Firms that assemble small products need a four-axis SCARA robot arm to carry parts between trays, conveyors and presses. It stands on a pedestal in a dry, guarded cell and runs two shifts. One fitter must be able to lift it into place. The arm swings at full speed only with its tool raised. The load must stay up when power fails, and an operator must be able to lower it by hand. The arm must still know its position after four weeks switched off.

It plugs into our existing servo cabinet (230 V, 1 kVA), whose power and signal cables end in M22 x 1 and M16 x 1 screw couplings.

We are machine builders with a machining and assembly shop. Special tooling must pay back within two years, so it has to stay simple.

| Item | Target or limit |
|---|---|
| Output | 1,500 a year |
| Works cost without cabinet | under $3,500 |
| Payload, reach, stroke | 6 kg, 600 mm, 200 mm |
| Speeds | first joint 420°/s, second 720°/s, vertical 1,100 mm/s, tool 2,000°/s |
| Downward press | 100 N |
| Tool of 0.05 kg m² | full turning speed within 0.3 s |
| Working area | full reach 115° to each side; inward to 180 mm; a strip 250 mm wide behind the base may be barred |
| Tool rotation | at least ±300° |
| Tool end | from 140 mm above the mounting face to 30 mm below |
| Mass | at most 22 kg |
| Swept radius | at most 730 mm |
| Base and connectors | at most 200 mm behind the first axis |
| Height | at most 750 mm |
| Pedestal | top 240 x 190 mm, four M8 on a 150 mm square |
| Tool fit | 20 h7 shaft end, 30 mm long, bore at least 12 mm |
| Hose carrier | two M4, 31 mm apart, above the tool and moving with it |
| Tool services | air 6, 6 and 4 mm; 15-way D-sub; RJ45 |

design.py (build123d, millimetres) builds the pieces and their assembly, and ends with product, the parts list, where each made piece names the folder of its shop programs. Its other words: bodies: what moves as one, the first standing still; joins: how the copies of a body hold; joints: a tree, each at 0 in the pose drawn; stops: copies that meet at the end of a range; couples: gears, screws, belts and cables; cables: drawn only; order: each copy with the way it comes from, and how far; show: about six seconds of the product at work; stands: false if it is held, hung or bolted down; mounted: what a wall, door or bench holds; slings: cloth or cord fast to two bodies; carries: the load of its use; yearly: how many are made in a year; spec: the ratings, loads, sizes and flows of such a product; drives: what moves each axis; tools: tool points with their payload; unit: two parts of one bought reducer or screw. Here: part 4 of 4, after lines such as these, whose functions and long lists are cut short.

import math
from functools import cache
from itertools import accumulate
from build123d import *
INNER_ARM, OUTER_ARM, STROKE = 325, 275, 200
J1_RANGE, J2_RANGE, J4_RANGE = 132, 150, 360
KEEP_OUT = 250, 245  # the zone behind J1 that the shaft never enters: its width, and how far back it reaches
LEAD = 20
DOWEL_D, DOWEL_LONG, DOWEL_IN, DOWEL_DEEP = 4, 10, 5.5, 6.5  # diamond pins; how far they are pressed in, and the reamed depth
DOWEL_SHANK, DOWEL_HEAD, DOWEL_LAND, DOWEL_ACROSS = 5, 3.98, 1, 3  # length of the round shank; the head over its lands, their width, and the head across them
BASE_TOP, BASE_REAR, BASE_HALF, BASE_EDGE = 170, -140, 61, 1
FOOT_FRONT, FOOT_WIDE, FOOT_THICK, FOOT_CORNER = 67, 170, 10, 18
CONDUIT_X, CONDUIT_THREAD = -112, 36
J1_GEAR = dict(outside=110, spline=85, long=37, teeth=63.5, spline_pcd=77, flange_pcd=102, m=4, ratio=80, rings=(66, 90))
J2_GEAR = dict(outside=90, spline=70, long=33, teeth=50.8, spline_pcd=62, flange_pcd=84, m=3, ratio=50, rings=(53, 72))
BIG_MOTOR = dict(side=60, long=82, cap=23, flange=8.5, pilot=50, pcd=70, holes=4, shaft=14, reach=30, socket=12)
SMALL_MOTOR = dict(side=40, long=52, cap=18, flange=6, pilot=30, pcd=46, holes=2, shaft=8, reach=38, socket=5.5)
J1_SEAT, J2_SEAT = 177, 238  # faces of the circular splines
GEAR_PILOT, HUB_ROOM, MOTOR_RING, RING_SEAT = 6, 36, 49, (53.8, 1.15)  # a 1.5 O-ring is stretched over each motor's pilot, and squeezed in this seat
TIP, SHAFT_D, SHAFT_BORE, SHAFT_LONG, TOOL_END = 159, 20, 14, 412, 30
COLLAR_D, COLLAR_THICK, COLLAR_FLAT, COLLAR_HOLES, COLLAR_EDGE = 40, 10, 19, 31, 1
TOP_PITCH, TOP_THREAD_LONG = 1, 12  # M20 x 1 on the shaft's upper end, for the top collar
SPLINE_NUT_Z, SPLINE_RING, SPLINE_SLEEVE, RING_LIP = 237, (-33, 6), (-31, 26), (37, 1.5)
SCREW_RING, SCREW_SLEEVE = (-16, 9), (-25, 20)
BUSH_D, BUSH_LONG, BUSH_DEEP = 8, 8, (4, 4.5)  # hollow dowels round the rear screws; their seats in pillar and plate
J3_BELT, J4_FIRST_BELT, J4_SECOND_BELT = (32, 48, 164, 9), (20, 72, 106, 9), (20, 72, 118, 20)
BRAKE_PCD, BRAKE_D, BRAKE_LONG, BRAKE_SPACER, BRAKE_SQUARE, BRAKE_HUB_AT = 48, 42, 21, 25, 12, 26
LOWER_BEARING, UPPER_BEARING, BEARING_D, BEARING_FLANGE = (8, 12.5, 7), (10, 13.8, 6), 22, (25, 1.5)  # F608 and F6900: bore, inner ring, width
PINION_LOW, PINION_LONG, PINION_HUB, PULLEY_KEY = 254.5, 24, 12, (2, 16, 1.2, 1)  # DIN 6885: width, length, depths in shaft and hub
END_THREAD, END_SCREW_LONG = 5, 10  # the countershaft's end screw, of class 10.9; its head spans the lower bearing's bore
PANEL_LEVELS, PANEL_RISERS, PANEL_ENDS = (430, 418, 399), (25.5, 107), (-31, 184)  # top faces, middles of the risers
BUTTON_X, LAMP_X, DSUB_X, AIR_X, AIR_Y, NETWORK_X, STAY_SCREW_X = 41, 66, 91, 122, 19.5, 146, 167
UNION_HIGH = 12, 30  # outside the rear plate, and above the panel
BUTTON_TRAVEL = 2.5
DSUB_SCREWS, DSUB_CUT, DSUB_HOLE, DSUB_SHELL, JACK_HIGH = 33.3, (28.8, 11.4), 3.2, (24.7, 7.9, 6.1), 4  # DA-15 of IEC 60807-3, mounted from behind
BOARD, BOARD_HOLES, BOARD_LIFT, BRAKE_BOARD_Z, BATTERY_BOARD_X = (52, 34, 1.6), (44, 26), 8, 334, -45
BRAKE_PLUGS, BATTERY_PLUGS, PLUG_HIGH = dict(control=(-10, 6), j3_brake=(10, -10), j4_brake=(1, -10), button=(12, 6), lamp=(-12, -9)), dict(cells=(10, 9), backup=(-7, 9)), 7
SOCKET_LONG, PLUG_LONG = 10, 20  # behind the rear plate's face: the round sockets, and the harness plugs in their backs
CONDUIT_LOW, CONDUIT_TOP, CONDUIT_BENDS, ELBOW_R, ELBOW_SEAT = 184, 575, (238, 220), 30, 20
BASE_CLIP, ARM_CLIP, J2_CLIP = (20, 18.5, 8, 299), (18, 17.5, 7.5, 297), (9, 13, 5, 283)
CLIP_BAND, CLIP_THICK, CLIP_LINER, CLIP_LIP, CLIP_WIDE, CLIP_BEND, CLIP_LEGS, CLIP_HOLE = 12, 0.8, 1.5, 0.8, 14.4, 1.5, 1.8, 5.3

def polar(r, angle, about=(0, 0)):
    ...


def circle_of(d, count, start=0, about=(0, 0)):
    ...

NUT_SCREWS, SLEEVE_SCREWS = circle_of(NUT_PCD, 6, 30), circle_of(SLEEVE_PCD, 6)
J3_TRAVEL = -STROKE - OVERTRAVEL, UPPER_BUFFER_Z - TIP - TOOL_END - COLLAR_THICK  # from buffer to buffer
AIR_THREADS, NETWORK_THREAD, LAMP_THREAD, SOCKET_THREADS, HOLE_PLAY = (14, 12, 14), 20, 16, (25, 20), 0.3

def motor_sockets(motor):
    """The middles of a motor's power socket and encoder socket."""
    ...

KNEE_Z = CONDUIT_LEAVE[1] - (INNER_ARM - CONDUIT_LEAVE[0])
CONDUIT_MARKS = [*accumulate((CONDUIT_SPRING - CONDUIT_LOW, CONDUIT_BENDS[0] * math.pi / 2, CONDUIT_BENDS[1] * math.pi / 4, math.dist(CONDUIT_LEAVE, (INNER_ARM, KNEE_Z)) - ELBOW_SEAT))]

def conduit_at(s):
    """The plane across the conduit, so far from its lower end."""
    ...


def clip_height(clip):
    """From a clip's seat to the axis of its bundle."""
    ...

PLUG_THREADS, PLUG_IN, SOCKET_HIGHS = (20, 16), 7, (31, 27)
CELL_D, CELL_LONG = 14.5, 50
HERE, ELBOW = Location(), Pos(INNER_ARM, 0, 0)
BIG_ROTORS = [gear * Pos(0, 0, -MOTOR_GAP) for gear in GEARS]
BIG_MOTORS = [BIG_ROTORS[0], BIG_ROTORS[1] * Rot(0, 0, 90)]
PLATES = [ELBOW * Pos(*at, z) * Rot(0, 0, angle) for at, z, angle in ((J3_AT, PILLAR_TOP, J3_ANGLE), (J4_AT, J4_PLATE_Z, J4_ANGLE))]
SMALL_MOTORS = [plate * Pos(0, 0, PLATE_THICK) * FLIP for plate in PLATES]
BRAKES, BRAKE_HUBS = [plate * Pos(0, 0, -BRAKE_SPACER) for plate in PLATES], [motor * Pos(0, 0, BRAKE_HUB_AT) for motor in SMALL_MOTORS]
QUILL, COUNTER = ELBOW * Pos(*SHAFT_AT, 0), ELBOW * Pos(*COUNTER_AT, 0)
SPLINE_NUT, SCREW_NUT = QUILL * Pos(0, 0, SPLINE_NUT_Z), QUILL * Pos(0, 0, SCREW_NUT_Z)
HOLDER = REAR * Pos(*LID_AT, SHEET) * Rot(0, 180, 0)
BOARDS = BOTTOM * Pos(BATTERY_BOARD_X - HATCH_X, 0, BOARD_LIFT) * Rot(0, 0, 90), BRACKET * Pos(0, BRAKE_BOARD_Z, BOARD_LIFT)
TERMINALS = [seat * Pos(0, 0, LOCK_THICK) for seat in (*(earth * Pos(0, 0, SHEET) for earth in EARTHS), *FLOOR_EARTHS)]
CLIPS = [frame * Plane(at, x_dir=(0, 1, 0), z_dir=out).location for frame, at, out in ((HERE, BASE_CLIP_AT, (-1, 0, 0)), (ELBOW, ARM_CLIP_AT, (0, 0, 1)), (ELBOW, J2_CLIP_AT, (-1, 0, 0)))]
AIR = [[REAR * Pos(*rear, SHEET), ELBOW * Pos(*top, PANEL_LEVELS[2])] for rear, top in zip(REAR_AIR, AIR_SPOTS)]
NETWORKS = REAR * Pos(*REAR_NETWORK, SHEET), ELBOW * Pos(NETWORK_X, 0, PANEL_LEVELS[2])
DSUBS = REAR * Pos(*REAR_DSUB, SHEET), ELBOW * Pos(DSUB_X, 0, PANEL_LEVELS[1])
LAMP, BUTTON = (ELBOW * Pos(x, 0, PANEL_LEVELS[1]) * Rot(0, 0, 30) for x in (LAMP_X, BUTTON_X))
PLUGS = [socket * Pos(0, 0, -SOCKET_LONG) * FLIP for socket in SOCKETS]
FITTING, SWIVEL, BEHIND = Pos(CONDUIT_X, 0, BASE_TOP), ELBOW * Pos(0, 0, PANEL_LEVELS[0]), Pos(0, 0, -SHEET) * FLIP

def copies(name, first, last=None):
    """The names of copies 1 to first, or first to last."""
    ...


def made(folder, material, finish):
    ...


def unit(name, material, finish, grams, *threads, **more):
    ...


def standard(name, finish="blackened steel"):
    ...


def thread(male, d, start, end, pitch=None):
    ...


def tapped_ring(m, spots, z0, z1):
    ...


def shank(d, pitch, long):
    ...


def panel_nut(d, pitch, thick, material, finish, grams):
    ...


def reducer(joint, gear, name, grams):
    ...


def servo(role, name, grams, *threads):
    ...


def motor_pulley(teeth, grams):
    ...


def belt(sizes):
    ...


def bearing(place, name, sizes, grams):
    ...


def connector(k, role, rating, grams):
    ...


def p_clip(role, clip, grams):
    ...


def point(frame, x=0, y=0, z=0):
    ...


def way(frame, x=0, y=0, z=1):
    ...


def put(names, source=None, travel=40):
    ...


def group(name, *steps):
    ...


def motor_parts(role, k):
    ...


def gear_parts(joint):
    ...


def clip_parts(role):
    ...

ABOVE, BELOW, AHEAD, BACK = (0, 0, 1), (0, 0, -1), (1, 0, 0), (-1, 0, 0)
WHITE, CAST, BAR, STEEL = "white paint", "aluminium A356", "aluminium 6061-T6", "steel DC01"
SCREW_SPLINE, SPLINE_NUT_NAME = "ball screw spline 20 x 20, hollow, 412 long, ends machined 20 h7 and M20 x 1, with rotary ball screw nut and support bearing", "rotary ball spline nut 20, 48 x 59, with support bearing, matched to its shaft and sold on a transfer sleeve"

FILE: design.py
BRAKE_NAME, BUTTON_NAME = "spring-applied brake 0.6 N m, 24 V 6 W, 42 x 21", "sealed push switch M16, spring return, 1 NO, 24 V 3 A"
SWIVEL_NAME, FITTING_NAME = (f"swivel conduit {kind}, M36 x 1.5, for 34.5 conduit" for kind in ("elbow 45 deg", "fitting, straight"))

PIECES = {
    "Base": made("base", CAST, WHITE), "Inner arm": made("inner_arm", CAST, WHITE), "Outer arm frame": made("outer_arm_frame", CAST, WHITE), "Cover": made("cover", "ABS", "white plastic"),
    "Cover lug": made("cover_lug", "ABS", "white plastic"), "J1 flange": made("j1_flange", BAR, "aluminium"), "Spline nut housing": made("spline_nut_housing", BAR, "aluminium"), "Screw nut plate": made("screw_nut_plate", BAR, "aluminium"),
    "Countershaft block": made("countershaft_block", BAR, "aluminium"), "Screw pulley": made("screw_pulley", BAR, "aluminium"), "Spline pulley": made("spline_pulley", BAR, "aluminium"),
    "Counter pulley": made("counter_pulley", BAR, "aluminium"), "Countershaft": made("countershaft", "steel C45", "blackened steel"), "Buffer cup": made("buffer_cup", BAR, "aluminium"),
    "Collar": made("collar", "stainless steel 303", "stainless steel"), "Top collar": made("top_collar", "stainless steel 303", "stainless steel"), "Stop peg": made("stop_peg", "stainless steel 303", "stainless steel"),
    "Generator washer": made("generator_washer", STEEL, "zinc steel"), "Pulley washer": made("pulley_washer", STEEL, "zinc steel"), "Elbow cap": made("elbow_cap", STEEL, "dark grey paint"),
    "Bottom plate": made("bottom_plate", STEEL, "zinc steel"), "Rear plate": made("rear_plate", STEEL, WHITE), "Battery lid": made("battery_lid", STEEL, WHITE), "Motor plate": made("motor_plate", "mild steel S235", "zinc steel"),
    "User panel": made("user_panel", STEEL, WHITE), "Harness bracket": made("harness_bracket", STEEL, "zinc steel"), "Panel stay": made("panel_stay", STEEL, "zinc steel"),
    "Stroke buffer": made("stroke_buffer", "rubber NBR", "black rubber"), "Battery board": made("battery_board", "FR4", "green"), "Brake board": made("brake_board", "FR4", "green"),
    **reducer("J1", J1_GEAR, "size 25, 80 to 1, 63 N m", (560, 560, 190)), **reducer("J2", J2_GEAR, "size 20, 50 to 1, 25 N m", (340, 340, 130)),
    **servo("Arm", "AC servo motor 400 W, 230 V, 60 flange, 1.27 N m at 3000 rpm, 6000 at most, absolute encoder, oil seal", (930, 290, 80), thread(False, 5, (0, 0, BIG_MOTOR["reach"]), (0, 0, BIG_MOTOR["reach"] - 12))),
    **servo("Shaft", "AC servo motor 100 W, 230 V, 40 flange, 0.32 N m at 3000 rpm, 6000 at most, absolute encoder, long shaft 8 x 38 with two flats", (310, 90, 40)),
    "Shaft": unit(SCREW_SPLINE, "bearing steel", "bright steel", 460, thread(True, SHAFT_D, (0, 0, SHAFT_LONG - TOP_THREAD_LONG), (0, 0, SHAFT_LONG), TOP_PITCH)), "Screw nut ring": unit(SCREW_SPLINE, "bearing steel", "grey steel", 160),
    "Screw nut sleeve": unit(SCREW_SPLINE, "bearing steel", "bright steel", 230, *tapped_ring(4, SLEEVE_SCREWS, SCREW_SLEEVE[0], SCREW_SLEEVE[0] + 11)),
    "Spline nut ring": unit(SPLINE_NUT_NAME, "bearing steel", "grey steel", 150), "Spline nut sleeve": unit(SPLINE_NUT_NAME, "bearing steel", "bright steel", 180, *tapped_ring(4, SLEEVE_SCREWS, SPLINE_SLEEVE[1], SPLINE_SLEEVE[1] - 11)),
    "J3 motor pulley": motor_pulley(J3_BELT[0], 22), "J4 motor pulley": motor_pulley(J4_FIRST_BELT[0], 10), "J3 belt": belt(J3_BELT), "J4 first belt": belt(J4_FIRST_BELT), "J4 second belt": belt(J4_SECOND_BELT),
    "Brake coil": unit(BRAKE_NAME, "mild steel S235", "zinc steel", 165), "Brake disc": unit(BRAKE_NAME, "friction lining", "black", 8),
    "Brake hub": unit("square brake hub 12 x 12, bore 8, collar 16", "steel C45", "blackened steel", 11, thread(False, 3, (4, 0, 3), (8, 0, 3)), thread(False, 3, (0, 4, 3), (0, 8, 3))), "Brake spacer": unit("spacer sleeve 3.2 x 8 x 25", "steel", "zinc steel", 8),
    **bearing("Lower", "F608ZZ", LOWER_BEARING, (9, 4)), **bearing("Upper", "F6900ZZ", UPPER_BEARING, (8, 3)), "Pinion": unit(f"flanged timing pulley 3GT-{J4_SECOND_BELT[0]}, for {J4_SECOND_BELT[3]} mm belt, bore 8 with keyway", "steel C45", "blackened steel", 32),
    "Dowel pin": unit(f"hardened and ground diamond dowel pin {DOWEL_D} m6 x {DOWEL_LONG}, head {DOWEL_HEAD}, steel", "bearing steel", "bright steel", 1), "Hollow dowel": unit(f"hardened hollow dowel {BUSH_D} m6 x {BUSH_LONG}, for M5", "bearing steel", "bright steel", 1.6),
    "Motor key": unit("parallel key DIN 6885 A 5 x 5 x 20", "steel C45", "bright steel", 3.7), "Pulley key": unit("parallel key DIN 6885 A 2 x 2 x 16", "steel C45", "bright steel", 0.5),
    **{f"{joint} {place} O-ring": unit(f"O-ring {bore} x 1.5 NBR", "rubber NBR", "black rubber", 0.5) for joint, gear, places in (("J1", J1_GEAR, ("lower", "upper")), ("J2", J2_GEAR, ("upper", "lower"))) for place, bore in zip(places, gear["rings"])},
    "Motor O-ring": unit(f"O-ring {MOTOR_RING} x 1.5 NBR", "rubber NBR", "black rubber", 0.3),
    **p_clip("Base", BASE_CLIP, (7.7, 2.1)), **p_clip("Arm", ARM_CLIP, (7.3, 1.9)), **p_clip("J2", J2_CLIP, (5.2, 1)),
    "Conduit": unit("corrugated conduit 34.5, PA6", "pa6", "#2b2b2b plastic", 130, flexible=True),
    "Conduit fitting": unit(FITTING_NAME, "pa6", "#222222 plastic", 11, shank(CONDUIT_THREAD, 1.5, 10)), "Conduit collar": unit(FITTING_NAME, "pa6", "#222222 plastic", 27),
    "Swivel socket": unit(SWIVEL_NAME, "pa6", "#222222 plastic", 18, shank(CONDUIT_THREAD, 1.5, 9)), "Swivel elbow": unit(SWIVEL_NAME, "pa6", "#222222 plastic", 45), "Swivel nut": panel_nut(CONDUIT_THREAD, 1.5, 6, "mild steel S235", WHITE, 24),
    **{f"{place} air union {tube}": unit(f"push-in bulkhead union, {tube} mm tube, M{m} x 1, {high + 13} long, 10 bar", "brass", "nickel", round(0.037 * m * (high + 13)), shank(m, 1, 13))
       for place, high in zip(("Rear", "Panel"), UNION_HIGH) for tube, m in zip((6, 4), AIR_THREADS)},
    "Air union nut 6": panel_nut(14, 1, 4, "brass", "nickel", 3), "Air union nut 4": panel_nut(12, 1, 4, "brass", "nickel", 2),
    "Network socket": unit("RJ45 bulkhead socket, M20 x 1", "zinc", "nickel", 28, shank(NETWORK_THREAD, 1, 18)), "Network socket nut": panel_nut(NETWORK_THREAD, 1, 4, "brass", "nickel", 6),
    "User socket": unit("D-sub socket DA-15, 15 contacts, 3 A", "steel and pbt", "nickel", 9, *tapped_ring(3, circle_of(DSUB_SCREWS, 2, 90), 0, -3)), "Jack screw": unit("D-sub jack screw M3 x 5, hexagon 4 high, 4-40 UNC inside", "brass", "nickel", 1, shank(3, 0.5, 5)),
    "Lamp": unit("panel indicator lamp 16 mm, domed, LED, 24 V DC", "brass", "nickel", 22, shank(LAMP_THREAD, 1, 22)),
    "Brake button": unit(BUTTON_NAME, "stainless steel 304", "stainless steel", 14, shank(LAMP_THREAD, 1, 15)), "Button cap": unit(BUTTON_NAME, "stainless steel 304", "stainless steel", 2), "Bezel nut": panel_nut(LAMP_THREAD, 1, 3, "brass", "nickel", 2.4),
    **connector(0, "Power", "leading earth, 400 V 7.5 A", (38, 20)), "Power socket nut": panel_nut(25, 1.5, 6, "pa6", "black plastic", 3),
    **connector(1, "Signal", "60 V 2 A", (24, 12)), "Signal socket nut": panel_nut(20, 1.5, 6, "pa6", "black plastic", 2),
    "Cell holder": unit("battery holder 2 x AA with three leads: each cell's plus, and their common minus", "PP", "black plastic", 9), "Cell": unit("primary cell ER14505, 3.6 V, AA", "steel", "purple", 18),
    "Earth lug": unit("ring terminal M4, for 1.5 mm2", "copper", "tin", 1), "Earth washer": unit("serrated lock washer DIN 6798 A 4.3", "spring steel", "zinc steel", 0.2),
    "Clinch nut": standard("CLINCH M4", "zinc steel"), "Lid nut": standard("CLINCH M3", "zinc steel"), "Clip nut": standard("CLINCH M5", "zinc steel"), "Stud": standard("STUD M4x10", "zinc steel"), "Stud nut": standard("ISO4032 M4", "zinc steel"),
    "Standoff": standard("STANDOFF M3x8", "zinc steel"), "Slot washer": standard("ISO7089 M5", "zinc steel"), "Clip washer": standard("ISO7089 M5", "zinc steel"), "Striker washer": standard("ISO7089 M8", "zinc steel"),
    "Cover insert": standard("INSERT M4x8", "brass"),
    "J1 stop screw": standard("ISO4762 M8x16 12.9", "nickel"), "J1 striker": standard("ISO4762 M8x20 12.9"), "Earth screw": standard("ISO4762 M4x10", "zinc steel"),
    **{name: standard(f"ISO4762 {size}") for size, names in {
        "M3x12": ["J2 arm screw"], "M3x20": ["J2 spline screw"], "M3x50": ["Brake screw"], "M4x10": ["Shaft motor screw", "Bracket screw"], "M4x12": ["J1 flange screw", "Nut flange screw", "Screw pulley screw"],
        "M4x16": ["Arm motor screw", "Spline pulley screw"], "M4x20": ["J1 spline screw", "J1 arm screw", "Buffer cup screw"], "M4x35": ["Cover screw"], "M5x10": ["Bracket clip screw"], "M5x12": ["Generator screw", "Base clip screw"], "M5x14": ["Slot screw"], "M5x20": ["Nut plate screw"],
        "M8x25": ["Stop peg screw"]}.items() for name in names},
    **{name: standard(size, "stainless steel") for size, names in {
        "ISO7380 M3x6": ["Elbow cap screw", "Board screw", "Holder screw"], "ISO7380 M3x8": ["Lid screw"], "ISO7380 M4x8": ["Stay screw", "Counter pulley screw"],
        "ISO7380 M4x10": ["Rear screw"], "ISO4762 M4x12": ["Panel screw", "Housing screw"], "ISO10642 M3x10": ["Bottom screw"]}.items() for name in names},
    "Pulley end screw": standard(f"ISO7380 M{END_THREAD}x{END_SCREW_LONG} 10.9"),
    "Collar set screw": standard("ISO4026 M4x10"), "Tension screw": standard("ISO4017 M4x16", "zinc steel"), "Tension lock nut": standard("ISO4032 M4", "zinc steel"),
    "Pulley set screw": standard("ISO4026 M3x4"), "Brake hub set screw": standard("ISO4026 M3x4"),
}

BODIES = {
    "base": ["Base-1"],
    "J1 rotor": ["Arm motor rotor-1", "Motor key-1", "J1 wave generator-1", "Generator washer-1", "Generator screw-1"],
    "inner arm": ["Inner arm-1", "J1 flexspline-1", "J1 upper O-ring-1", *copies("J1 arm screw", 12), "J1 striker-1", "Striker washer-1", *copies("Dowel pin", 3, 4), "J2 flexspline-1", "J2 lower O-ring-1", *copies("J2 arm screw", 12),
                  "Elbow cap-1", *copies("Elbow cap screw", 3)],
    "J2 rotor": ["Arm motor rotor-2", "Motor key-2", "J2 wave generator-1", "Generator washer-2", "Generator screw-2"],
    "outer arm": ["Outer arm frame-1", "J2 circular spline-1", "J2 upper O-ring-1", *copies("J2 spline screw", 16), "Arm motor stator-2", "Arm motor encoder-2", "Motor O-ring-2", *copies("Arm motor screw", 5, 8), "Stop peg-1", "Stop peg screw-1",
                  "Spline nut housing-1", *copies("Housing screw", 4), "Spline nut ring-1", *copies("Nut flange screw", 6), "Screw nut plate-1", *copies("Hollow dowel", 2), *copies("Nut plate screw", 4), "Screw nut ring-1",
                  "Buffer cup-1", *copies("Buffer cup screw", 6), "Stroke buffer-1", "Dowel pin-5",
                  "Countershaft block-1", "Lower bearing outer ring-1", "Upper bearing outer ring-1", *copies("Slot washer", 6), *copies("Slot screw", 6), *copies("Motor plate", 2), *copies("Tension screw", 3), *copies("Tension lock nut", 3),
                  *copies("Shaft motor stator", 2), *copies("Shaft motor encoder", 2), *copies("Shaft motor screw", 4), "J3 belt-1", "J4 first belt-1", "J4 second belt-1", *copies("Brake coil", 2), *copies("Brake spacer", 4), *copies("Brake screw", 4),
                  "Harness bracket-1", *clip_parts("Arm"), *clip_parts("J2"), *copies("Clip washer", 2, 3), *copies("Bracket clip screw", 2), *copies("Clip nut", 2),
                  "Panel stay-1", *copies("Bracket screw", 4), "User panel-1", *copies("Clinch nut", 7), "Stay screw-1", *(f"{name}-{k}" for name in ("Stud", "Stud nut") for k in (1, 2, 4)), "Earth lug-2", "Earth washer-2",
                  *(f"{name}-2" for name in ("Air union nut 6", "Air union nut 4", "Network socket", "Network socket nut", "User socket")), *copies("Panel air union 6", 2), "Panel air union 4-1", "Air union nut 6-4", *copies("Jack screw", 3, 4),
                  "Lamp-1", "Brake button-1", *copies("Bezel nut", 2), "Brake board-1", *copies("Standoff", 5, 8), *copies("Board screw", 5, 8), "Cover-1", *copies("Cover lug", 4), *copies("Cover insert", 4), *copies("Cover screw", 4), *copies("Panel screw", 6),
                  "Swivel socket-1", "Swivel nut-1"],
    "lower swivel": ["Conduit collar-1"],
    "upper swivel": ["Swivel elbow-1"],
    "button": ["Button cap-1"],
    "J3 rotor": ["Shaft motor rotor-1", "J3 motor pulley-1", *copies("Pulley set screw", 2), "Brake hub-1", *copies("Brake hub set screw", 2), "Brake disc-1"],
    "screw nut": ["Screw nut sleeve-1", "Screw pulley-1", *copies("Screw pulley screw", 6)],
    "J4 rotor": ["Shaft motor rotor-2", "J4 motor pulley-1", *copies("Pulley set screw", 3, 4), "Brake hub-2", *copies("Brake hub set screw", 3, 4), "Brake disc-2"],
    "countershaft": ["Countershaft-1", "Lower bearing inner ring-1", "Upper bearing inner ring-1", "Pinion-1", "Pulley key-1", "Counter pulley-1", *copies("Counter pulley screw", 4), "Pulley washer-1", "Pulley end screw-1"],
    "spline nut": ["Spline nut sleeve-1", "Stroke buffer-2", "Spline pulley-1", *copies("Spline pulley screw", 6)],
    "shaft": ["Shaft-1", "Collar-1", "Top collar-1", *copies("Collar set screw", 4)],
}


def hinge(name, on, moves, frame, reach=None, **more):
    return {"name": name, "type": "hinge", "on": on, "moves": moves, "at": point(frame), "axis": [0, 0, 1], **({"range": [-reach, reach]} if reach else {}), **more}

def tensioner(k, name, frame):
    return group(f"{name} tensioner", put(f"Tension screw-{k}"), put(f"Tension lock nut-{k}", way(frame, -1, 0, 0), 15))


def earth(k, source, travel=15):
    """A serrated washer on bare metal, and a ring terminal on it."""
    return [put(f"Earth washer-{k}", source, travel), put(f"Earth lug-{k}", source, travel)]


def clamp(k, role, screw, source):
    """A clip that is closed round its bundle, and screwed down."""
    return [put(clip_parts(role), source), put(f"Clip washer-{k}", way(CLIPS[k - 1]), 60), put(screw, way(CLIPS[k - 1]), 60)]


def small_drive(k, joint, belt_name):
    """A shaft motor on its plate, with its pulley, belt and brake."""
    plate, motor = PLATES[k - 1], SMALL_MOTORS[k - 1]
    pair = lambda name: copies(name, 2 * k - 1, 2 * k)
    on_flats = lambda name: [put(screw, way(motor, *side), 12) for screw, side in zip(pair(name), ((1, 0, 0), (0, 1, 0)))]
    return [tensioner(k, joint, plate),
            group(f"{joint} drive", put(f"Motor plate-{k}"), put(f"@{joint} tensioner", way(plate, 1, 0, 0), 20), put(motor_parts("Shaft", k), ABOVE, 50), put(pair("Shaft motor screw"), ABOVE, 80),
                  put(f"{joint} motor pulley-1", BELOW), *on_flats("Pulley set screw"), put(belt_name, BELOW), put(f"Brake hub-{k}", BELOW), *on_flats("Brake hub set screw"),
                  put(pair("Brake spacer"), BELOW), put([f"Brake coil-{k}", f"Brake disc-{k}"], BELOW), put(pair("Brake screw"), BELOW, 60))]


def user_fittings(k, place, out):
    """Air, network and signal connections, in the rear plate (1) or the panel (2)."""
    back = [-v for v in out]
    return [put([*copies(f"{place} air union 6", 2), f"{place} air union 4-1", f"Network socket-{k}"], out), put([f"Air union nut 6-{k}", f"Air union nut 6-{k + 2}", f"Air union nut 4-{k}", f"Network socket nut-{k}"], back),
            put(f"User socket-{k}", back), put(copies("Jack screw", 2 * k - 1, 2 * k), out)]


# Screws in turning pieces, in the reducers and in the stops are set with threadlocker; the reducers are greased before they are closed, and grease keeps their O-rings in their grooves.
# The J1 drive is built on the bench and lifts out of the mounted base; the J2 motor lifts out with its wave generator. The shaft pushes the transfer sleeve out of the spline nut.
# J4's second belt is tensioned and locked before the counter pulley goes on, which covers the block's lock nut.
# J1 and J3 are zeroed at low current against their stops, J2 by a gauge pin through the reamed holes of both arms, and J4 by a gauge from the shaft's flat to a flat of the housing.
# The harness is made up in its conduit, with its plugs. It is threaded through the panel, and clamped to the bracket before panel and bracket are joined.
ORDER = [
    put("Base-1"), put(["Dowel pin-1", *copies("J1 stop screw", 2)], ABOVE), put(copies("Earth washer", 3, 5), ABOVE, 170), {"put": copies("Earth lug", 3, 5), "path": [[0, 0, 30], [-70, 0, 0]]}, put(copies("Earth screw", 3), ABOVE, 170),
    put("Earth washer-6", BACK, 15), put("Earth screw-4", BACK, 15), put(["Conduit fitting-1", "Conduit collar-1"], ABOVE),
    group("J1 reducer", put(gear_parts("J1")), put("J1 lower O-ring-1", BELOW), put("J1 upper O-ring-1", ABOVE)), group("J1 motor", put(motor_parts("Arm", 1)), put("Motor key-1", AHEAD, 10), put("Motor O-ring-1", ABOVE)),
    group("J1 drive", put("J1 flange-1"), put("Dowel pin-2", ABOVE), put("@J1 reducer", ABOVE), put(copies("J1 spline screw", 16), BELOW), put("@J1 motor", BELOW), put(copies("Arm motor screw", 4), BELOW, 120),
          put("Generator washer-1", ABOVE), put("Generator screw-1", ABOVE)),
    put("@J1 drive", ABOVE, 140), put(copies("J1 flange screw", 12), ABOVE, 60),
    group("inner arm", put("Inner arm-1"), put(["Dowel pin-3", "Striker washer-1"], BELOW), put("Dowel pin-4", ABOVE), put("J1 striker-1", BELOW)), put("@inner arm", ABOVE, 60), put(copies("J1 arm screw", 12), ABOVE),
    group("J2 reducer", put(gear_parts("J2")), put("J2 upper O-ring-1", ABOVE), put("J2 lower O-ring-1", BELOW)), group("J2 motor", put(motor_parts("Arm", 2)), put("Motor key-2", AHEAD, 10), put("Motor O-ring-2", BELOW)),
    group("spline nut", put("Spline nut housing-1"), put(["Spline nut ring-1", "Spline nut sleeve-1"], ABOVE, 50), put(copies("Nut flange screw", 6), ABOVE), put("Stroke buffer-2", BELOW)),
    group("pinion", put("Pinion-1"), put("J4 second belt-1", ABOVE)), group("keyed shaft", put("Countershaft-1"), put("Pulley key-1", AHEAD, 10)), tensioner(3, "block", COUNTER),
    group("countershaft", put("Countershaft block-1"), put("@block tensioner", AHEAD, 20), put(["Lower bearing outer ring-1", "Lower bearing inner ring-1"], BELOW, 20), put("@pinion", AHEAD, 50),
          put(["Upper bearing outer ring-1", "Upper bearing inner ring-1"], ABOVE, 20), put("@keyed shaft", ABOVE, 50), put("Pulley washer-1", BELOW), put("Pulley end screw-1", BELOW)),
    *small_drive(1, "J3", "J3 belt-1"), *small_drive(2, "J4", "J4 first belt-1"), group("cup", put("Buffer cup-1"), put("Stroke buffer-1", ABOVE)),
    group("screw spline", put(["Shaft-1", "Screw nut ring-1", "Screw nut sleeve-1"]), put("Screw nut plate-1", BELOW, 180), put("@cup", ABOVE, 250), put(copies("Buffer cup screw", 6), ABOVE), put("Screw pulley-1", BELOW, 180), put(copies("Screw pulley screw", 6), BELOW)),
    group("stay", put("Panel stay-1"), put("Clinch nut-7", BELOW, 10)),
    group("bracket", put("Harness bracket-1"), put([*copies("Standoff", 5, 8), "Stud-4"], BACK, 15), put("Clip nut-1", BELOW, 10), put("Clip nut-2", AHEAD, 10), *earth(2, AHEAD), put("Stud nut-4", AHEAD),
          put("Brake board-1", AHEAD), put(copies("Board screw", 5, 8), AHEAD), *clamp(2, "Arm", "Bracket clip screw-1", AHEAD), *clamp(3, "J2", "Bracket clip screw-2", BACK)),
    group("panel", put("User panel-1"), put("Swivel nut-1", BELOW), put(copies("Clinch nut", 6), BELOW, 10), put(copies("Stud", 2), ABOVE, 15), *user_fittings(2, "Panel", ABOVE), put("Lamp-1", ABOVE), put(["Brake button-1", "Button cap-1"], ABOVE), put(copies("Bezel nut", 2), BELOW),
          put("@bracket", BELOW), {"put": copies("Stud nut", 2), "path": [[0, 0, -45], [200, 0, 0]]}),
    *(group(f"lug {k}", put(f"Cover insert-{k}"), put(f"Cover lug-{k}", ABOVE, 15)) for k in range(1, 5)),
    group("cover", put("Cover-1"), *(put(f"@lug {k}", BELOW, 20) for k in range(1, 5))),
    group("outer arm", put("Outer arm frame-1"), put("Dowel pin-5", BELOW), put(copies("Hollow dowel", 2), ABOVE), put("@J2 reducer", BELOW), put(copies("J2 spline screw", 16), ABOVE, 80), put("@J2 motor", ABOVE, 110), put(copies("Arm motor screw", 5, 8), ABOVE, 120),
          put("Generator washer-2", BELOW), put("Generator screw-2", BELOW), put("Stop peg-1", BELOW), put("Stop peg screw-1", BELOW),
          put("@spline nut", BELOW, 50), put(copies("Housing screw", 4), BELOW), put("Spline pulley-1", ABOVE, 70), put(copies("Spline pulley screw", 6), ABOVE, 70),
          put("@countershaft", ABOVE, 90), put(copies("Slot washer", 2), ABOVE, 70), put(copies("Slot screw", 2), ABOVE, 80),
          put("Counter pulley-1", ABOVE), put(copies("Counter pulley screw", 4), ABOVE), put("@J4 drive", ABOVE, 70), put("@J3 drive", ABOVE, 70),
          put("@screw spline", ABOVE, 240), put(copies("Nut plate screw", 4), ABOVE), put(copies("Slot washer", 3, 6), ABOVE, 100), put(copies("Slot screw", 3, 6), ABOVE, 100),
          put("Collar-1", BELOW, 50), put("Collar set screw-1", AHEAD, 15), put("Collar set screw-2", BACK, 15),
          put("@stay", ABOVE, 80), put(copies("Bracket screw", 3, 4), ABOVE), put("@panel", ABOVE, 130), put(copies("Bracket screw", 2), ABOVE, 160), put("Stay screw-1", ABOVE),
          put("@cover", ABOVE, 300), put(copies("Cover screw", 4), BELOW, 70), put(copies("Panel screw", 6), ABOVE)),
    put("@outer arm", ABOVE, 50), put(copies("J2 arm screw", 12), BELOW), put("Elbow cap-1", BELOW), put(copies("Elbow cap screw", 3), BELOW),
    put("Top collar-1", ABOVE), put("Collar set screw-3", AHEAD, 15), put("Collar set screw-4", BACK, 15), put(["Swivel socket-1", "Swivel elbow-1"], ABOVE), put("Conduit-1", ABOVE, 60), *clamp(1, "Base", "Base clip screw-1", BACK),
    group("bottom", put("Bottom plate-1"), put(copies("Standoff", 4), BELOW, 15), put("Battery board-1", ABOVE), put(copies("Board screw", 4), ABOVE)), put("@bottom", BELOW), put(copies("Bottom screw", 6), BELOW),
    group("rear", put("Rear plate-1"), put("Stud-3", BACK, 15), put(copies("Lid nut", 4), AHEAD, 10), put("Power socket-1", BACK), put("Power socket nut-1", AHEAD), put("Signal socket-1", BACK), put("Signal socket nut-1", AHEAD),
          *earth(1, AHEAD), put("Stud nut-3", AHEAD), *user_fittings(1, "Rear", BACK), put(["Power plug-1", "Signal plug-1"], AHEAD)),
    put("@rear", BACK, 100), put(copies("Rear screw", 6), BACK),
    group("batteries", put("Battery lid-1"), put("Cell holder-1", AHEAD), put(copies("Holder screw", 2), AHEAD), put(copies("Cell", 2), AHEAD)), put("@batteries", BACK), put(copies("Lid screw", 4), BACK),
]


# ---------------------------------------------------------------- Harness
def via(body, frame, at, heading):
    return [body, point(frame, *at), way(frame, *Vector(heading).normalized())]


def in_base(*marks):
    return [via("base", HERE, *mark) for mark in marks]


def in_arm(*marks):
    return [via("outer arm", ELBOW, *mark) for mark in marks]


def behind(body, frame, deep, heading, across=(0, 0)):
    """The inner end of a fitting in a plate; a cable heads into it (1) or out of it (-1)."""
    return via(body, frame, (*across, -deep), (0, 0, heading))


def motor_end(body, frame, motor, k, side, lean=0):
    """One side face of a motor's power (0) or encoder (1) socket; a lead that comes round the motor's corner leans."""
    return via(body, frame, Vector(motor_sockets(motor)[k]) + (0, 8 * side, 0), (-lean, -side, 0))


def through_clip(body, k, clip, heading, lane):
    """One lane, in at one edge of a clip and out at the other; it heads along the clip's y (1) or against it (-1)."""
    return [via(body, CLIPS[k], (lane[0], side * CLIP_WIDE / 2, clip_height(clip) + lane[1]), (0, heading, 0)) for side in (-heading, heading)]


def through_conduit(lane):
    """One lane from under the base's ceiling, over the arch and through the elbow to under the panel. Here the lines lie loose, so that they can twist."""
    rise, crest, leave, end = CONDUIT_MARKS
    lead, lane = ELBOW_R * math.tan(math.pi / 8), [1.2 * v for v in lane]
    along = lambda body, s: via(body, conduit_at(s).location, (*lane, 0), ABOVE)
    down = lambda body, z: via(body, ELBOW, (lane[1], lane[0], z), BELOW)
    return [along("base", BASE_TOP - CONDUIT_LOW), *(along("lower swivel", s) for s in (30, rise, rise + (crest - rise) / 3, rise + (crest - rise) * 2 / 3)),
            *(along("upper swivel", s) for s in (crest, leave, end + ELBOW_SEAT - lead)), down("upper swivel", KNEE_Z - lead), down("outer arm", PANEL_LEVELS[0] - 9)]


def from_plug(k, pin):
    """One group of contacts at the back of the power (0) or signal (1) plug."""
    return via("base", PLUGS[k], (*polar(PLUG_THREADS[k] * 0.35, 72 * pin + 18), PLUG_LONG), ABOVE)


def from_socket(k, pin):
    """From a plug, in a loop forward, up and back to the base's clip."""
    start = from_plug(k, pin)
    _, y, z = start[1]
    return [start, *in_base(((-54 - (z - 46) / 2, y * 1.4, z + 24), ABOVE), ((-78, y * 0.8, z + 46), (-1, -y / 40, 0)))]


def terminal_end(body, k, heading):
    """The barrel of a ring terminal; a lead heads into it (1) or out of it (-1)."""
    return via(body, TERMINALS[k], (0, 14.5, 2), (0, -heading, 0))


def service_loop(start, x, low):
    """From a fitting in the rear plate, forward to x, down to low, and back and up to the base's clip."""
    _, y, z = start[1]
    return [start, *in_base(((x, y, z - 24), BELOW), ((x - 20, y / 2, low), (-1, -y / 40, 0)))]


def beside_motor(k, side):
    """From the power (0) or signal (1) plug, in a loop beside the J1 motor, to its socket."""
    end, y = motor_end("base", BIG_MOTORS[0], BIG_MOTOR, k, side), 42 * side
    top = end[1][2]
    return [from_plug(k, 3), *in_base(((-20, y, top - 48), AHEAD), ((10, y, top - 24), ABOVE), ((-13, y, top), BACK)), end]


def cable(d, colour, *through):
    return {"d": d, "finish": f"{colour} rubber", "through": list(through)}


# Each line's place across and up in the clips: 13 lines pack to 20.4 in the base's clip of 20, 11 to 18.9 in the arm's of 18, and J2's pair to 9.5 in one of 9
LANES = {"user": ((-1.6, 7), (-0.9, 6.4)), "network": ((-0.7, -7.4), (0.5, -6.7)), "air black": ((4.8, -5.4), (5.3, -3.6)), "air 4": ((0.5, -2.8), (2.2, 2)), "air white": ((-2.6, 1.1), (-1.5, -1.3)),
         "J2 power": ((7.7, -0.7), (-2.3, 0)), "J2 encoder": ((6.9, 4), (2.5, 0)), "J3 power": ((3, 1), (6.7, 1.7)), "J3 encoder": ((3.6, 7.1), (4.3, 5.8)), "J4 power": ((-7.6, -1.2), (-6.9, -0.3)), "J4 encoder": ((-6.4, 4.7), (-5.8, 4.3)),
         "brake": ((-6.6, -5.3), (-4.8, -4.7)), "earth": ((-4.7, -7.6), (-3.5, -7.4))}
POWER, ENCODER = (5, "black"), (4.5, "dark grey")


def arm_line(name, size, start, *finish):
    """Clamped in the base and again in the outer arm. The 0.92 m between the clips take up 245 degrees of twist at most, and the plugs and unions none."""
    (lower, upper), clip = LANES[name], (2, J2_CLIP, 1) if name.startswith("J2") else (1, ARM_CLIP, -1)
    return cable(*size, *start, *through_clip("base", 0, BASE_CLIP, -1, lower), *through_conduit(lower), *through_clip("outer arm", *clip, upper), *finish)


# Supply, all from the cabinet, which takes 230 V single-phase at 1 kVA and holds the fuses:
#   motor rail    servo drivers 1 to 4, 230 V three-phase; power plug, 7.5 A contacts, 4 x 0.5 mm2 to each motor. Each driver's current limit gives its joint's peak and no more:
#                 5 A at J1 and 3.3 A at J2, for the reducers' sake (these motors would take 8.5), and 3 A at J3 and J4; the limits for steady load are 2.3, 1.5, 1.1 and 1.1 A
#   24 V, 0.6 A   control supply: brake output (a relay's contact), release supply, lamp output and return; signal plug, 4 x 0.25 mm2 to the brake board
#   5 V, 0.15 A   from each driver to its encoder, with the serial pair; signal plug, 6 x 0.14 mm2 screened to each encoder
#   3.6 V, 0.2 mA two cells, through the battery board's diodes and 100 ohms; the third pair of each encoder cable leaves the harness at the signal plug for the board's 8-pin header
# The power connector carries nothing but the 12 phases and earth, whose pin makes first and breaks last; the motors' earth cores are spliced to the earth lead behind it.
# The signal connector carries all that is at low voltage: 16 encoder cores, 4 screens and 4 control cores, 24 of 26. The robot carries the pins, and both cables are screwed fast.
# The brake board feeds the J3 and J4 brakes from the brake output or from the fused release button, and the lamp from the lamp output.
# The stop button and the guard trip a safe stop 1: the drivers brake all axes at peak torque (J1 from full speed with 6 kg in 0.21 s and 44 degrees, J2 in 0.15 s), and hold them while the brakes close;
# after 0.4 s the two safe-torque-off channels open. Without mains or after a driver's fault, normally closed relays short each motor through braking resistors.
# Earth runs from the power plug to a bare face in the base, and from there by one lead to the rear plate and by another to the outer arm; each lead has a screw of its own, on a serrated washer.
# A further screw in the foot's rear edge takes the installer's earth lead, which stays on when the power cable is off.
# The user's 15 cores, network line and three air tubes run from rear plate to panel. Every lead to the rear plate is long enough to draw it 100 off the base and unplug it.
CABLES = [
    cable(*POWER, *beside_motor(0, -1)),  # J1 power
    cable(*ENCODER, *beside_motor(1, 1)),  # J1 encoder
    arm_line("J2 power", POWER, from_socket(0, 4), *in_arm(((25, 32, 340), (0, 0.3, -1))), motor_end("outer arm", BIG_MOTORS[1], BIG_MOTOR, 0, -1)),
    arm_line("J2 encoder", ENCODER, from_socket(1, 4), *in_arm(((21, 33, 353), (-0.6, 0.4, -1))), motor_end("outer arm", BIG_MOTORS[1], BIG_MOTOR, 1, -1)),
    arm_line("J3 power", POWER, from_socket(0, 2), *in_arm(((66, 8, 369), (0.6, 0.8, -1))), motor_end("outer arm", SMALL_MOTORS[0], SMALL_MOTOR, 0, 1, 0.5)),
    arm_line("J3 encoder", ENCODER, from_socket(1, 2), motor_end("outer arm", SMALL_MOTORS[0], SMALL_MOTOR, 1, 1, 0.3)),
    arm_line("J4 power", POWER, from_socket(0, 1), *in_arm(((66, -14, 363), (0.3, -0.2, -1))), motor_end("outer arm", SMALL_MOTORS[1], SMALL_MOTOR, 0, -1, 0.7)),
    arm_line("J4 encoder", ENCODER, from_socket(1, 1), *in_arm(((59, -14, 377), (1, -0.5, -0.7))), motor_end("outer arm", SMALL_MOTORS[1], SMALL_MOTOR, 1, -1, 0.7)),
    arm_line("brake", (3.5, "dark grey"), from_socket(1, 0), *in_arm(((65, -10, 355), BELOW)), via("outer arm", BOARDS[1], (*BRAKE_PLUGS["control"], BOARD[2] + PLUG_HIGH), BELOW)),
    arm_line("earth", (2.5, "green"), [terminal_end("base", 2, -1), *in_base(((-76, 0, 40), ABOVE))], *in_arm(((62, -16, 352), (0, -0.4, -1)), ((45, -30, 318), (-1, 0, -0.9))), terminal_end("outer arm", 1, 1)),
    arm_line("user", (6, "dark grey"), service_loop(behind("base", DSUBS[0], 12, -1), -72, 46), behind("outer arm", DSUBS[1], 12, 1)),
    arm_line("network", (5.5, "dark blue"), service_loop(behind("base", NETWORKS[0], 18, -1), -62, 72), *in_arm(((105, 0, 346), AHEAD)), behind("outer arm", NETWORKS[1], 18, 1)),
    arm_line("air black", (6, "black"), service_loop(behind("base", AIR[0][0], 13, -1), -62, 32), *in_arm(((92, 3.2, 356), AHEAD)), behind("outer arm", AIR[0][1], 13, 1)),
    arm_line("air 4", (4, "dark blue"), service_loop(behind("base", AIR[1][0], 13, -1), -68, 52), *in_arm(((100, 0, 365), AHEAD)), behind("outer arm", AIR[1][1], 13, 1)),
    arm_line("air white", (6, "white"), service_loop(behind("base", AIR[2][0], 13, -1), -61, 66), *in_arm(((92, -3.2, 356), AHEAD)), behind("outer arm", AIR[2][1], 13, 1)),
    cable(2.5, "green", via("base", PLUGS[0], (0, 0, PLUG_LONG), ABOVE), *in_base(((-58, -30, 30), (0, -0.7, -1)), ((-98, -42, 17.5), BACK)), terminal_end("base", 4, 1)),  # earth from the cabinet
    cable(2.5, "green", terminal_end("base", 3, -1), *in_base(((-98, 44, 18), AHEAD), ((-76, 44, 42), ABOVE), ((-98, 40, 62), (-1, -0.5, 0)), ((-122, 6, 63), (-1, -1, 0))), terminal_end("base", 0, 1)),  # earth to the rear plate
    cable(3, "black", via("outer arm", BOARDS[1], (*BRAKE_PLUGS["j3_brake"], BOARD[2] + PLUG_HIGH), ABOVE), *in_arm(((59, 7, 308), BELOW)), via("outer arm", BRAKES[0], (*polar(BRAKE_D / 2, 215), -15), (*polar(1, 35), 0))),  # J3 brake
    cable(3, "black", via("outer arm", BOARDS[1], (*BRAKE_PLUGS["j4_brake"], BOARD[2] + PLUG_HIGH), ABOVE), *in_arm(((59, -1, 307), BELOW), ((56, -9, 279), BELOW)), via("outer arm", BRAKES[1], (*polar(BRAKE_D / 2, 130), -15), (*polar(1, -50), 0))),  # J4 brake
    cable(2.5, "red", via("outer arm", BOARDS[1], (*BRAKE_PLUGS["button"], BOARD[2] + PLUG_HIGH), ABOVE), *in_arm(((58, 21, 368), ABOVE)), via("outer arm", ELBOW, (BUTTON_X, LAMP_THREAD / 2, 397), (0, -1, 0))),  # release button
    cable(2.5, "red", via("outer arm", BOARDS[1], (*BRAKE_PLUGS["lamp"], BOARD[2] + PLUG_HIGH), ABOVE), *in_arm(((59, -23, 370), ABOVE)), via("outer arm", ELBOW, (LAMP_X, -LAMP_THREAD / 2, 399), (0, 1, 0))),  # lamp
    cable(3, "red", via("base", HOLDER, (0, -CELL_LONG / 2 - 1.3, 8), (0, -1, 0)), *in_base(((-118, 34, 66), (1, 0.5, 0)), ((-90, 46, 90), (0.6, 0, 1)), ((-66, 38, 112), (1, -0.6, 0)), ((-54, 14, 80), (0, -0.2, -1))), via("base", BOARDS[0], (*BATTERY_PLUGS["cells"], BOARD[2] + PLUG_HIGH), BELOW)),  # cells, with slack to draw out the lid
    cable(4, "red", via("base", BOARDS[0], (*BATTERY_PLUGS["backup"], BOARD[2] + PLUG_HIGH), ABOVE), *in_base(((-30, -14, 40), AHEAD), ((-6, 6, 40), (0, 1, 0)), ((-30, 26, 40), BACK)), via("base", PLUGS[1], (0, 0, PLUG_LONG), BELOW)),  # encoder backup
]


def pose(j1, j2, j4):
    """Both swivels are turned by the conduit, which arches in the upright plane through them."""
    x, y = polar(INNER_ARM, j1)
    shaft = polar(OUTER_ARM, j1 + j2, (x, y))
    assert abs(shaft[1]) >= KEEP_OUT[0] / 2 or not -KEEP_OUT[1] < shaft[0] < 0, "the shaft stands in the zone behind the base"
    yaw = round(math.degrees(math.atan2(y, x - CONDUIT_X)), 1)
    return {"J1": j1, "J2": j2, "J4": j4, "lower swivel": yaw, "upper swivel": round(yaw - j1 - j2, 1)}


product = {
    "name": "Four-axis SCARA robot, 600 mm, 6 kg",
    "yearly": 1500,
    "pieces": PIECES,
    "bodies": BODIES,
    "joins": [*([f"Clinch nut-{k}", "User panel-1", "press"] for k in range(1, 7)), ["Clinch nut-7", "Panel stay-1", "press"], *([nut, "Rear plate-1", "press"] for nut in copies("Lid nut", 4)),
              *([stud, sheet, "press"] for stud, sheet in zip(copies("Stud", 4), ("User panel-1", "User panel-1", "Rear plate-1", "Harness bracket-1"))),
              *([f"Standoff-{k}", "Bottom plate-1" if k < 5 else "Harness bracket-1", "press"] for k in range(1, 9)), *([f"Cover lug-{k}", f"Cover insert-{k}", "overmould"] for k in range(1, 5)), *([lug, "Cover-1", "glue"] for lug in copies("Cover lug", 4)),
              *([pin, host, "press"] for pin, host in zip(copies("Dowel pin", 5), ("Base-1", "J1 flange-1", "Inner arm-1", "Inner arm-1", "Outer arm frame-1"))), *([bush, "Outer arm frame-1", "press"] for bush in copies("Hollow dowel", 2)),
              *([f"{place} bearing inner ring-1", "Countershaft-1", "press"] for place in ("Lower", "Upper")), ["Swivel nut-1", "User panel-1", "weld"],
              *([nut, "Harness bracket-1", "press"] for nut in copies("Clip nut", 2)), ["Stroke buffer-1", "Buffer cup-1", "glue"], ["Stroke buffer-2", "Spline nut sleeve-1", "glue"], *([cell, "Cell holder-1", "snap"] for cell in copies("Cell", 2))],
    "joints": [
        hinge("J1", "base", "inner arm", Pos(0, 0, J1_SEAT + 24), J1_RANGE), hinge("J2", "inner arm", "outer arm", ELBOW * Pos(0, 0, J2_SEAT - 21), J2_RANGE), hinge("J4", "outer arm", "spline nut", SPLINE_NUT, J4_RANGE),
        {"name": "J3", "type": "slide", "on": "spline nut", "moves": "shaft", "at": point(SPLINE_NUT), "axis": [0, 0, 1], "range": list(J3_TRAVEL)},
        hinge("J1 rotor", "base", "J1 rotor", BIG_ROTORS[0]), hinge("J2 rotor", "outer arm", "J2 rotor", BIG_ROTORS[1]), hinge("screw nut", "outer arm", "screw nut", SCREW_NUT), hinge("J3 rotor", "outer arm", "J3 rotor", SMALL_MOTORS[0]),
        hinge("countershaft", "outer arm", "countershaft", COUNTER * Pos(0, 0, PINION_LOW + PINION_LONG / 2)), hinge("J4 rotor", "outer arm", "J4 rotor", SMALL_MOTORS[1]),
        hinge("lower swivel", "base", "lower swivel", FITTING * Pos(0, 0, 3), slack=True), hinge("upper swivel", "outer arm", "upper swivel", SWIVEL * Pos(0, 0, 8), slack=True),
        {"name": "brake button", "type": "slide", "on": "outer arm", "moves": "button", "at": point(BUTTON), "axis": [0, 0, -1], "range": [0, BUTTON_TRAVEL]}],
    # Hard stops lie beyond all working ranges: screw heads at 133 degrees of J1, and the peg at 151.5 of J2. J3 is listed from buffer to buffer; the controller uses 0 to -200, which leaves 3 above and 4 below.
    # J1 and J2 are also limited together, so that the shaft stays out of KEEP_OUT: J2 has its 150 degrees up to 72 of J1, and about 130 from 100 on. This keeps the outer arm at least 39 off the conduit, and the shaft off the sockets and the pedestal.
    # Ranges and zone are safety-rated soft limits (ISO 10218-1, 5.12.3): two channels in the cabinet watch place and speed, and trip the safe stop while there is still room to brake.
    # The bare stops are for slow moves, and are no guard's limit. The guard stands round the whole swept circle, for a stop without mains; after a hit, the stop's screws are changed and the axis is zeroed again.
    "stops": [{"joint": "J3", "at": J3_TRAVEL[0], "between": ["Top collar-1", "Stroke buffer-1"]}, {"joint": "J3", "at": J3_TRAVEL[1], "between": ["Collar-1", "Stroke buffer-2"]}],
    "couples": [
        {"follows": "J1 rotor", "drive": "J1", "ratio": -J1_GEAR["ratio"], "between": ["J1 wave generator-1", "J1 flexspline-1"], "unit": True},
        {"follows": "J2 rotor", "drive": "J2", "ratio": J2_GEAR["ratio"], "between": ["J2 wave generator-1", "J2 circular spline-1"], "unit": True},
        # The screw nut, driven by its motor, also turns one for one with J4, or the shaft would screw itself up and down; a couple takes one drive
        {"follows": "screw nut", "drive": "J3", "ratio": -360 / LEAD, "between": ["Screw nut sleeve-1", "Shaft-1"], "unit": True},
        {"follows": "J3 rotor", "drive": "screw nut", "between": ["J3 motor pulley-1", "Screw pulley-1"], "belt": "J3 belt-1"},
        {"follows": "countershaft", "drive": "J4", "between": ["Pinion-1", "Spline pulley-1"], "belt": "J4 second belt-1"},
        {"follows": "J4 rotor", "drive": "countershaft", "between": ["J4 motor pulley-1", "Counter pulley-1"], "belt": "J4 first belt-1"}],
    # J1 and J2 are rated by their reducers. With 6 kg and no power the screw turns each nut with 0.2 N m, so both need their brakes: they hold 0.9 and 7.8 N m there.
    "drives": [
        {"joint": "J1", "by": ["Arm motor stator-1", "Arm motor rotor-1"], "rated": 63, "peak": 137, "speed": 420, "brake": False},
        {"joint": "J2", "by": ["Arm motor stator-2", "Arm motor rotor-2"], "rated": 25, "peak": 56, "speed": 720, "brake": False},
        {"joint": "J3", "by": ["Shaft motor stator-1", "Shaft motor rotor-1"], "rated": 130, "peak": 350, "speed": 1100, "brake": True, "with": "J4"},
        {"joint": "J4", "by": ["Shaft motor stator-2", "Shaft motor rotor-2"], "rated": 3.6, "peak": 10, "speed": 2000, "brake": True}],
    "tools": [{"on": "Shaft-1", "at": point(QUILL, z=TIP), "payload_kg": 6}],
    "cables": CABLES,
    "slings": [["Conduit-1", "lower swivel", "upper swivel"]],
    "order": ORDER,
    "show": [{"move": pose(-35, -75, 90), "seconds": 1.2}, {"move": {"J3": -150}, "seconds": 0.6}, {"move": {"J3": 0}, "seconds": 0.6}, {"move": pose(30, 95, -180), "seconds": 1.6},
             {"move": {"J3": -150}, "seconds": 0.6}, {"move": {"J3": 0}, "seconds": 0.6}, {"move": pose(0, 0, 0), "seconds": 1.2}],
    "carries": [{"on": ["Shaft-1"], "newtons": 60}],
    # It is bolted to a pedestal, since the shaft reaches 41 below the foot, and works behind a guard, since links and collars pass close by one another.
    "stands": False,
    "mounted": ["Base-1"],
    "spec": {"grams": 19000, "size": [828, FOOT_WIDE, None], "volts": 230, "watts": 1000, "mates": [["Base-1", "holes 150"], ["Top collar-1", f"holes {COLLAR_HOLES}"]],
             "loads": [{"on": "Shaft-1", "newtons": 100, "way": list(ABOVE), "at": point(QUILL, z=TIP)}]},
}
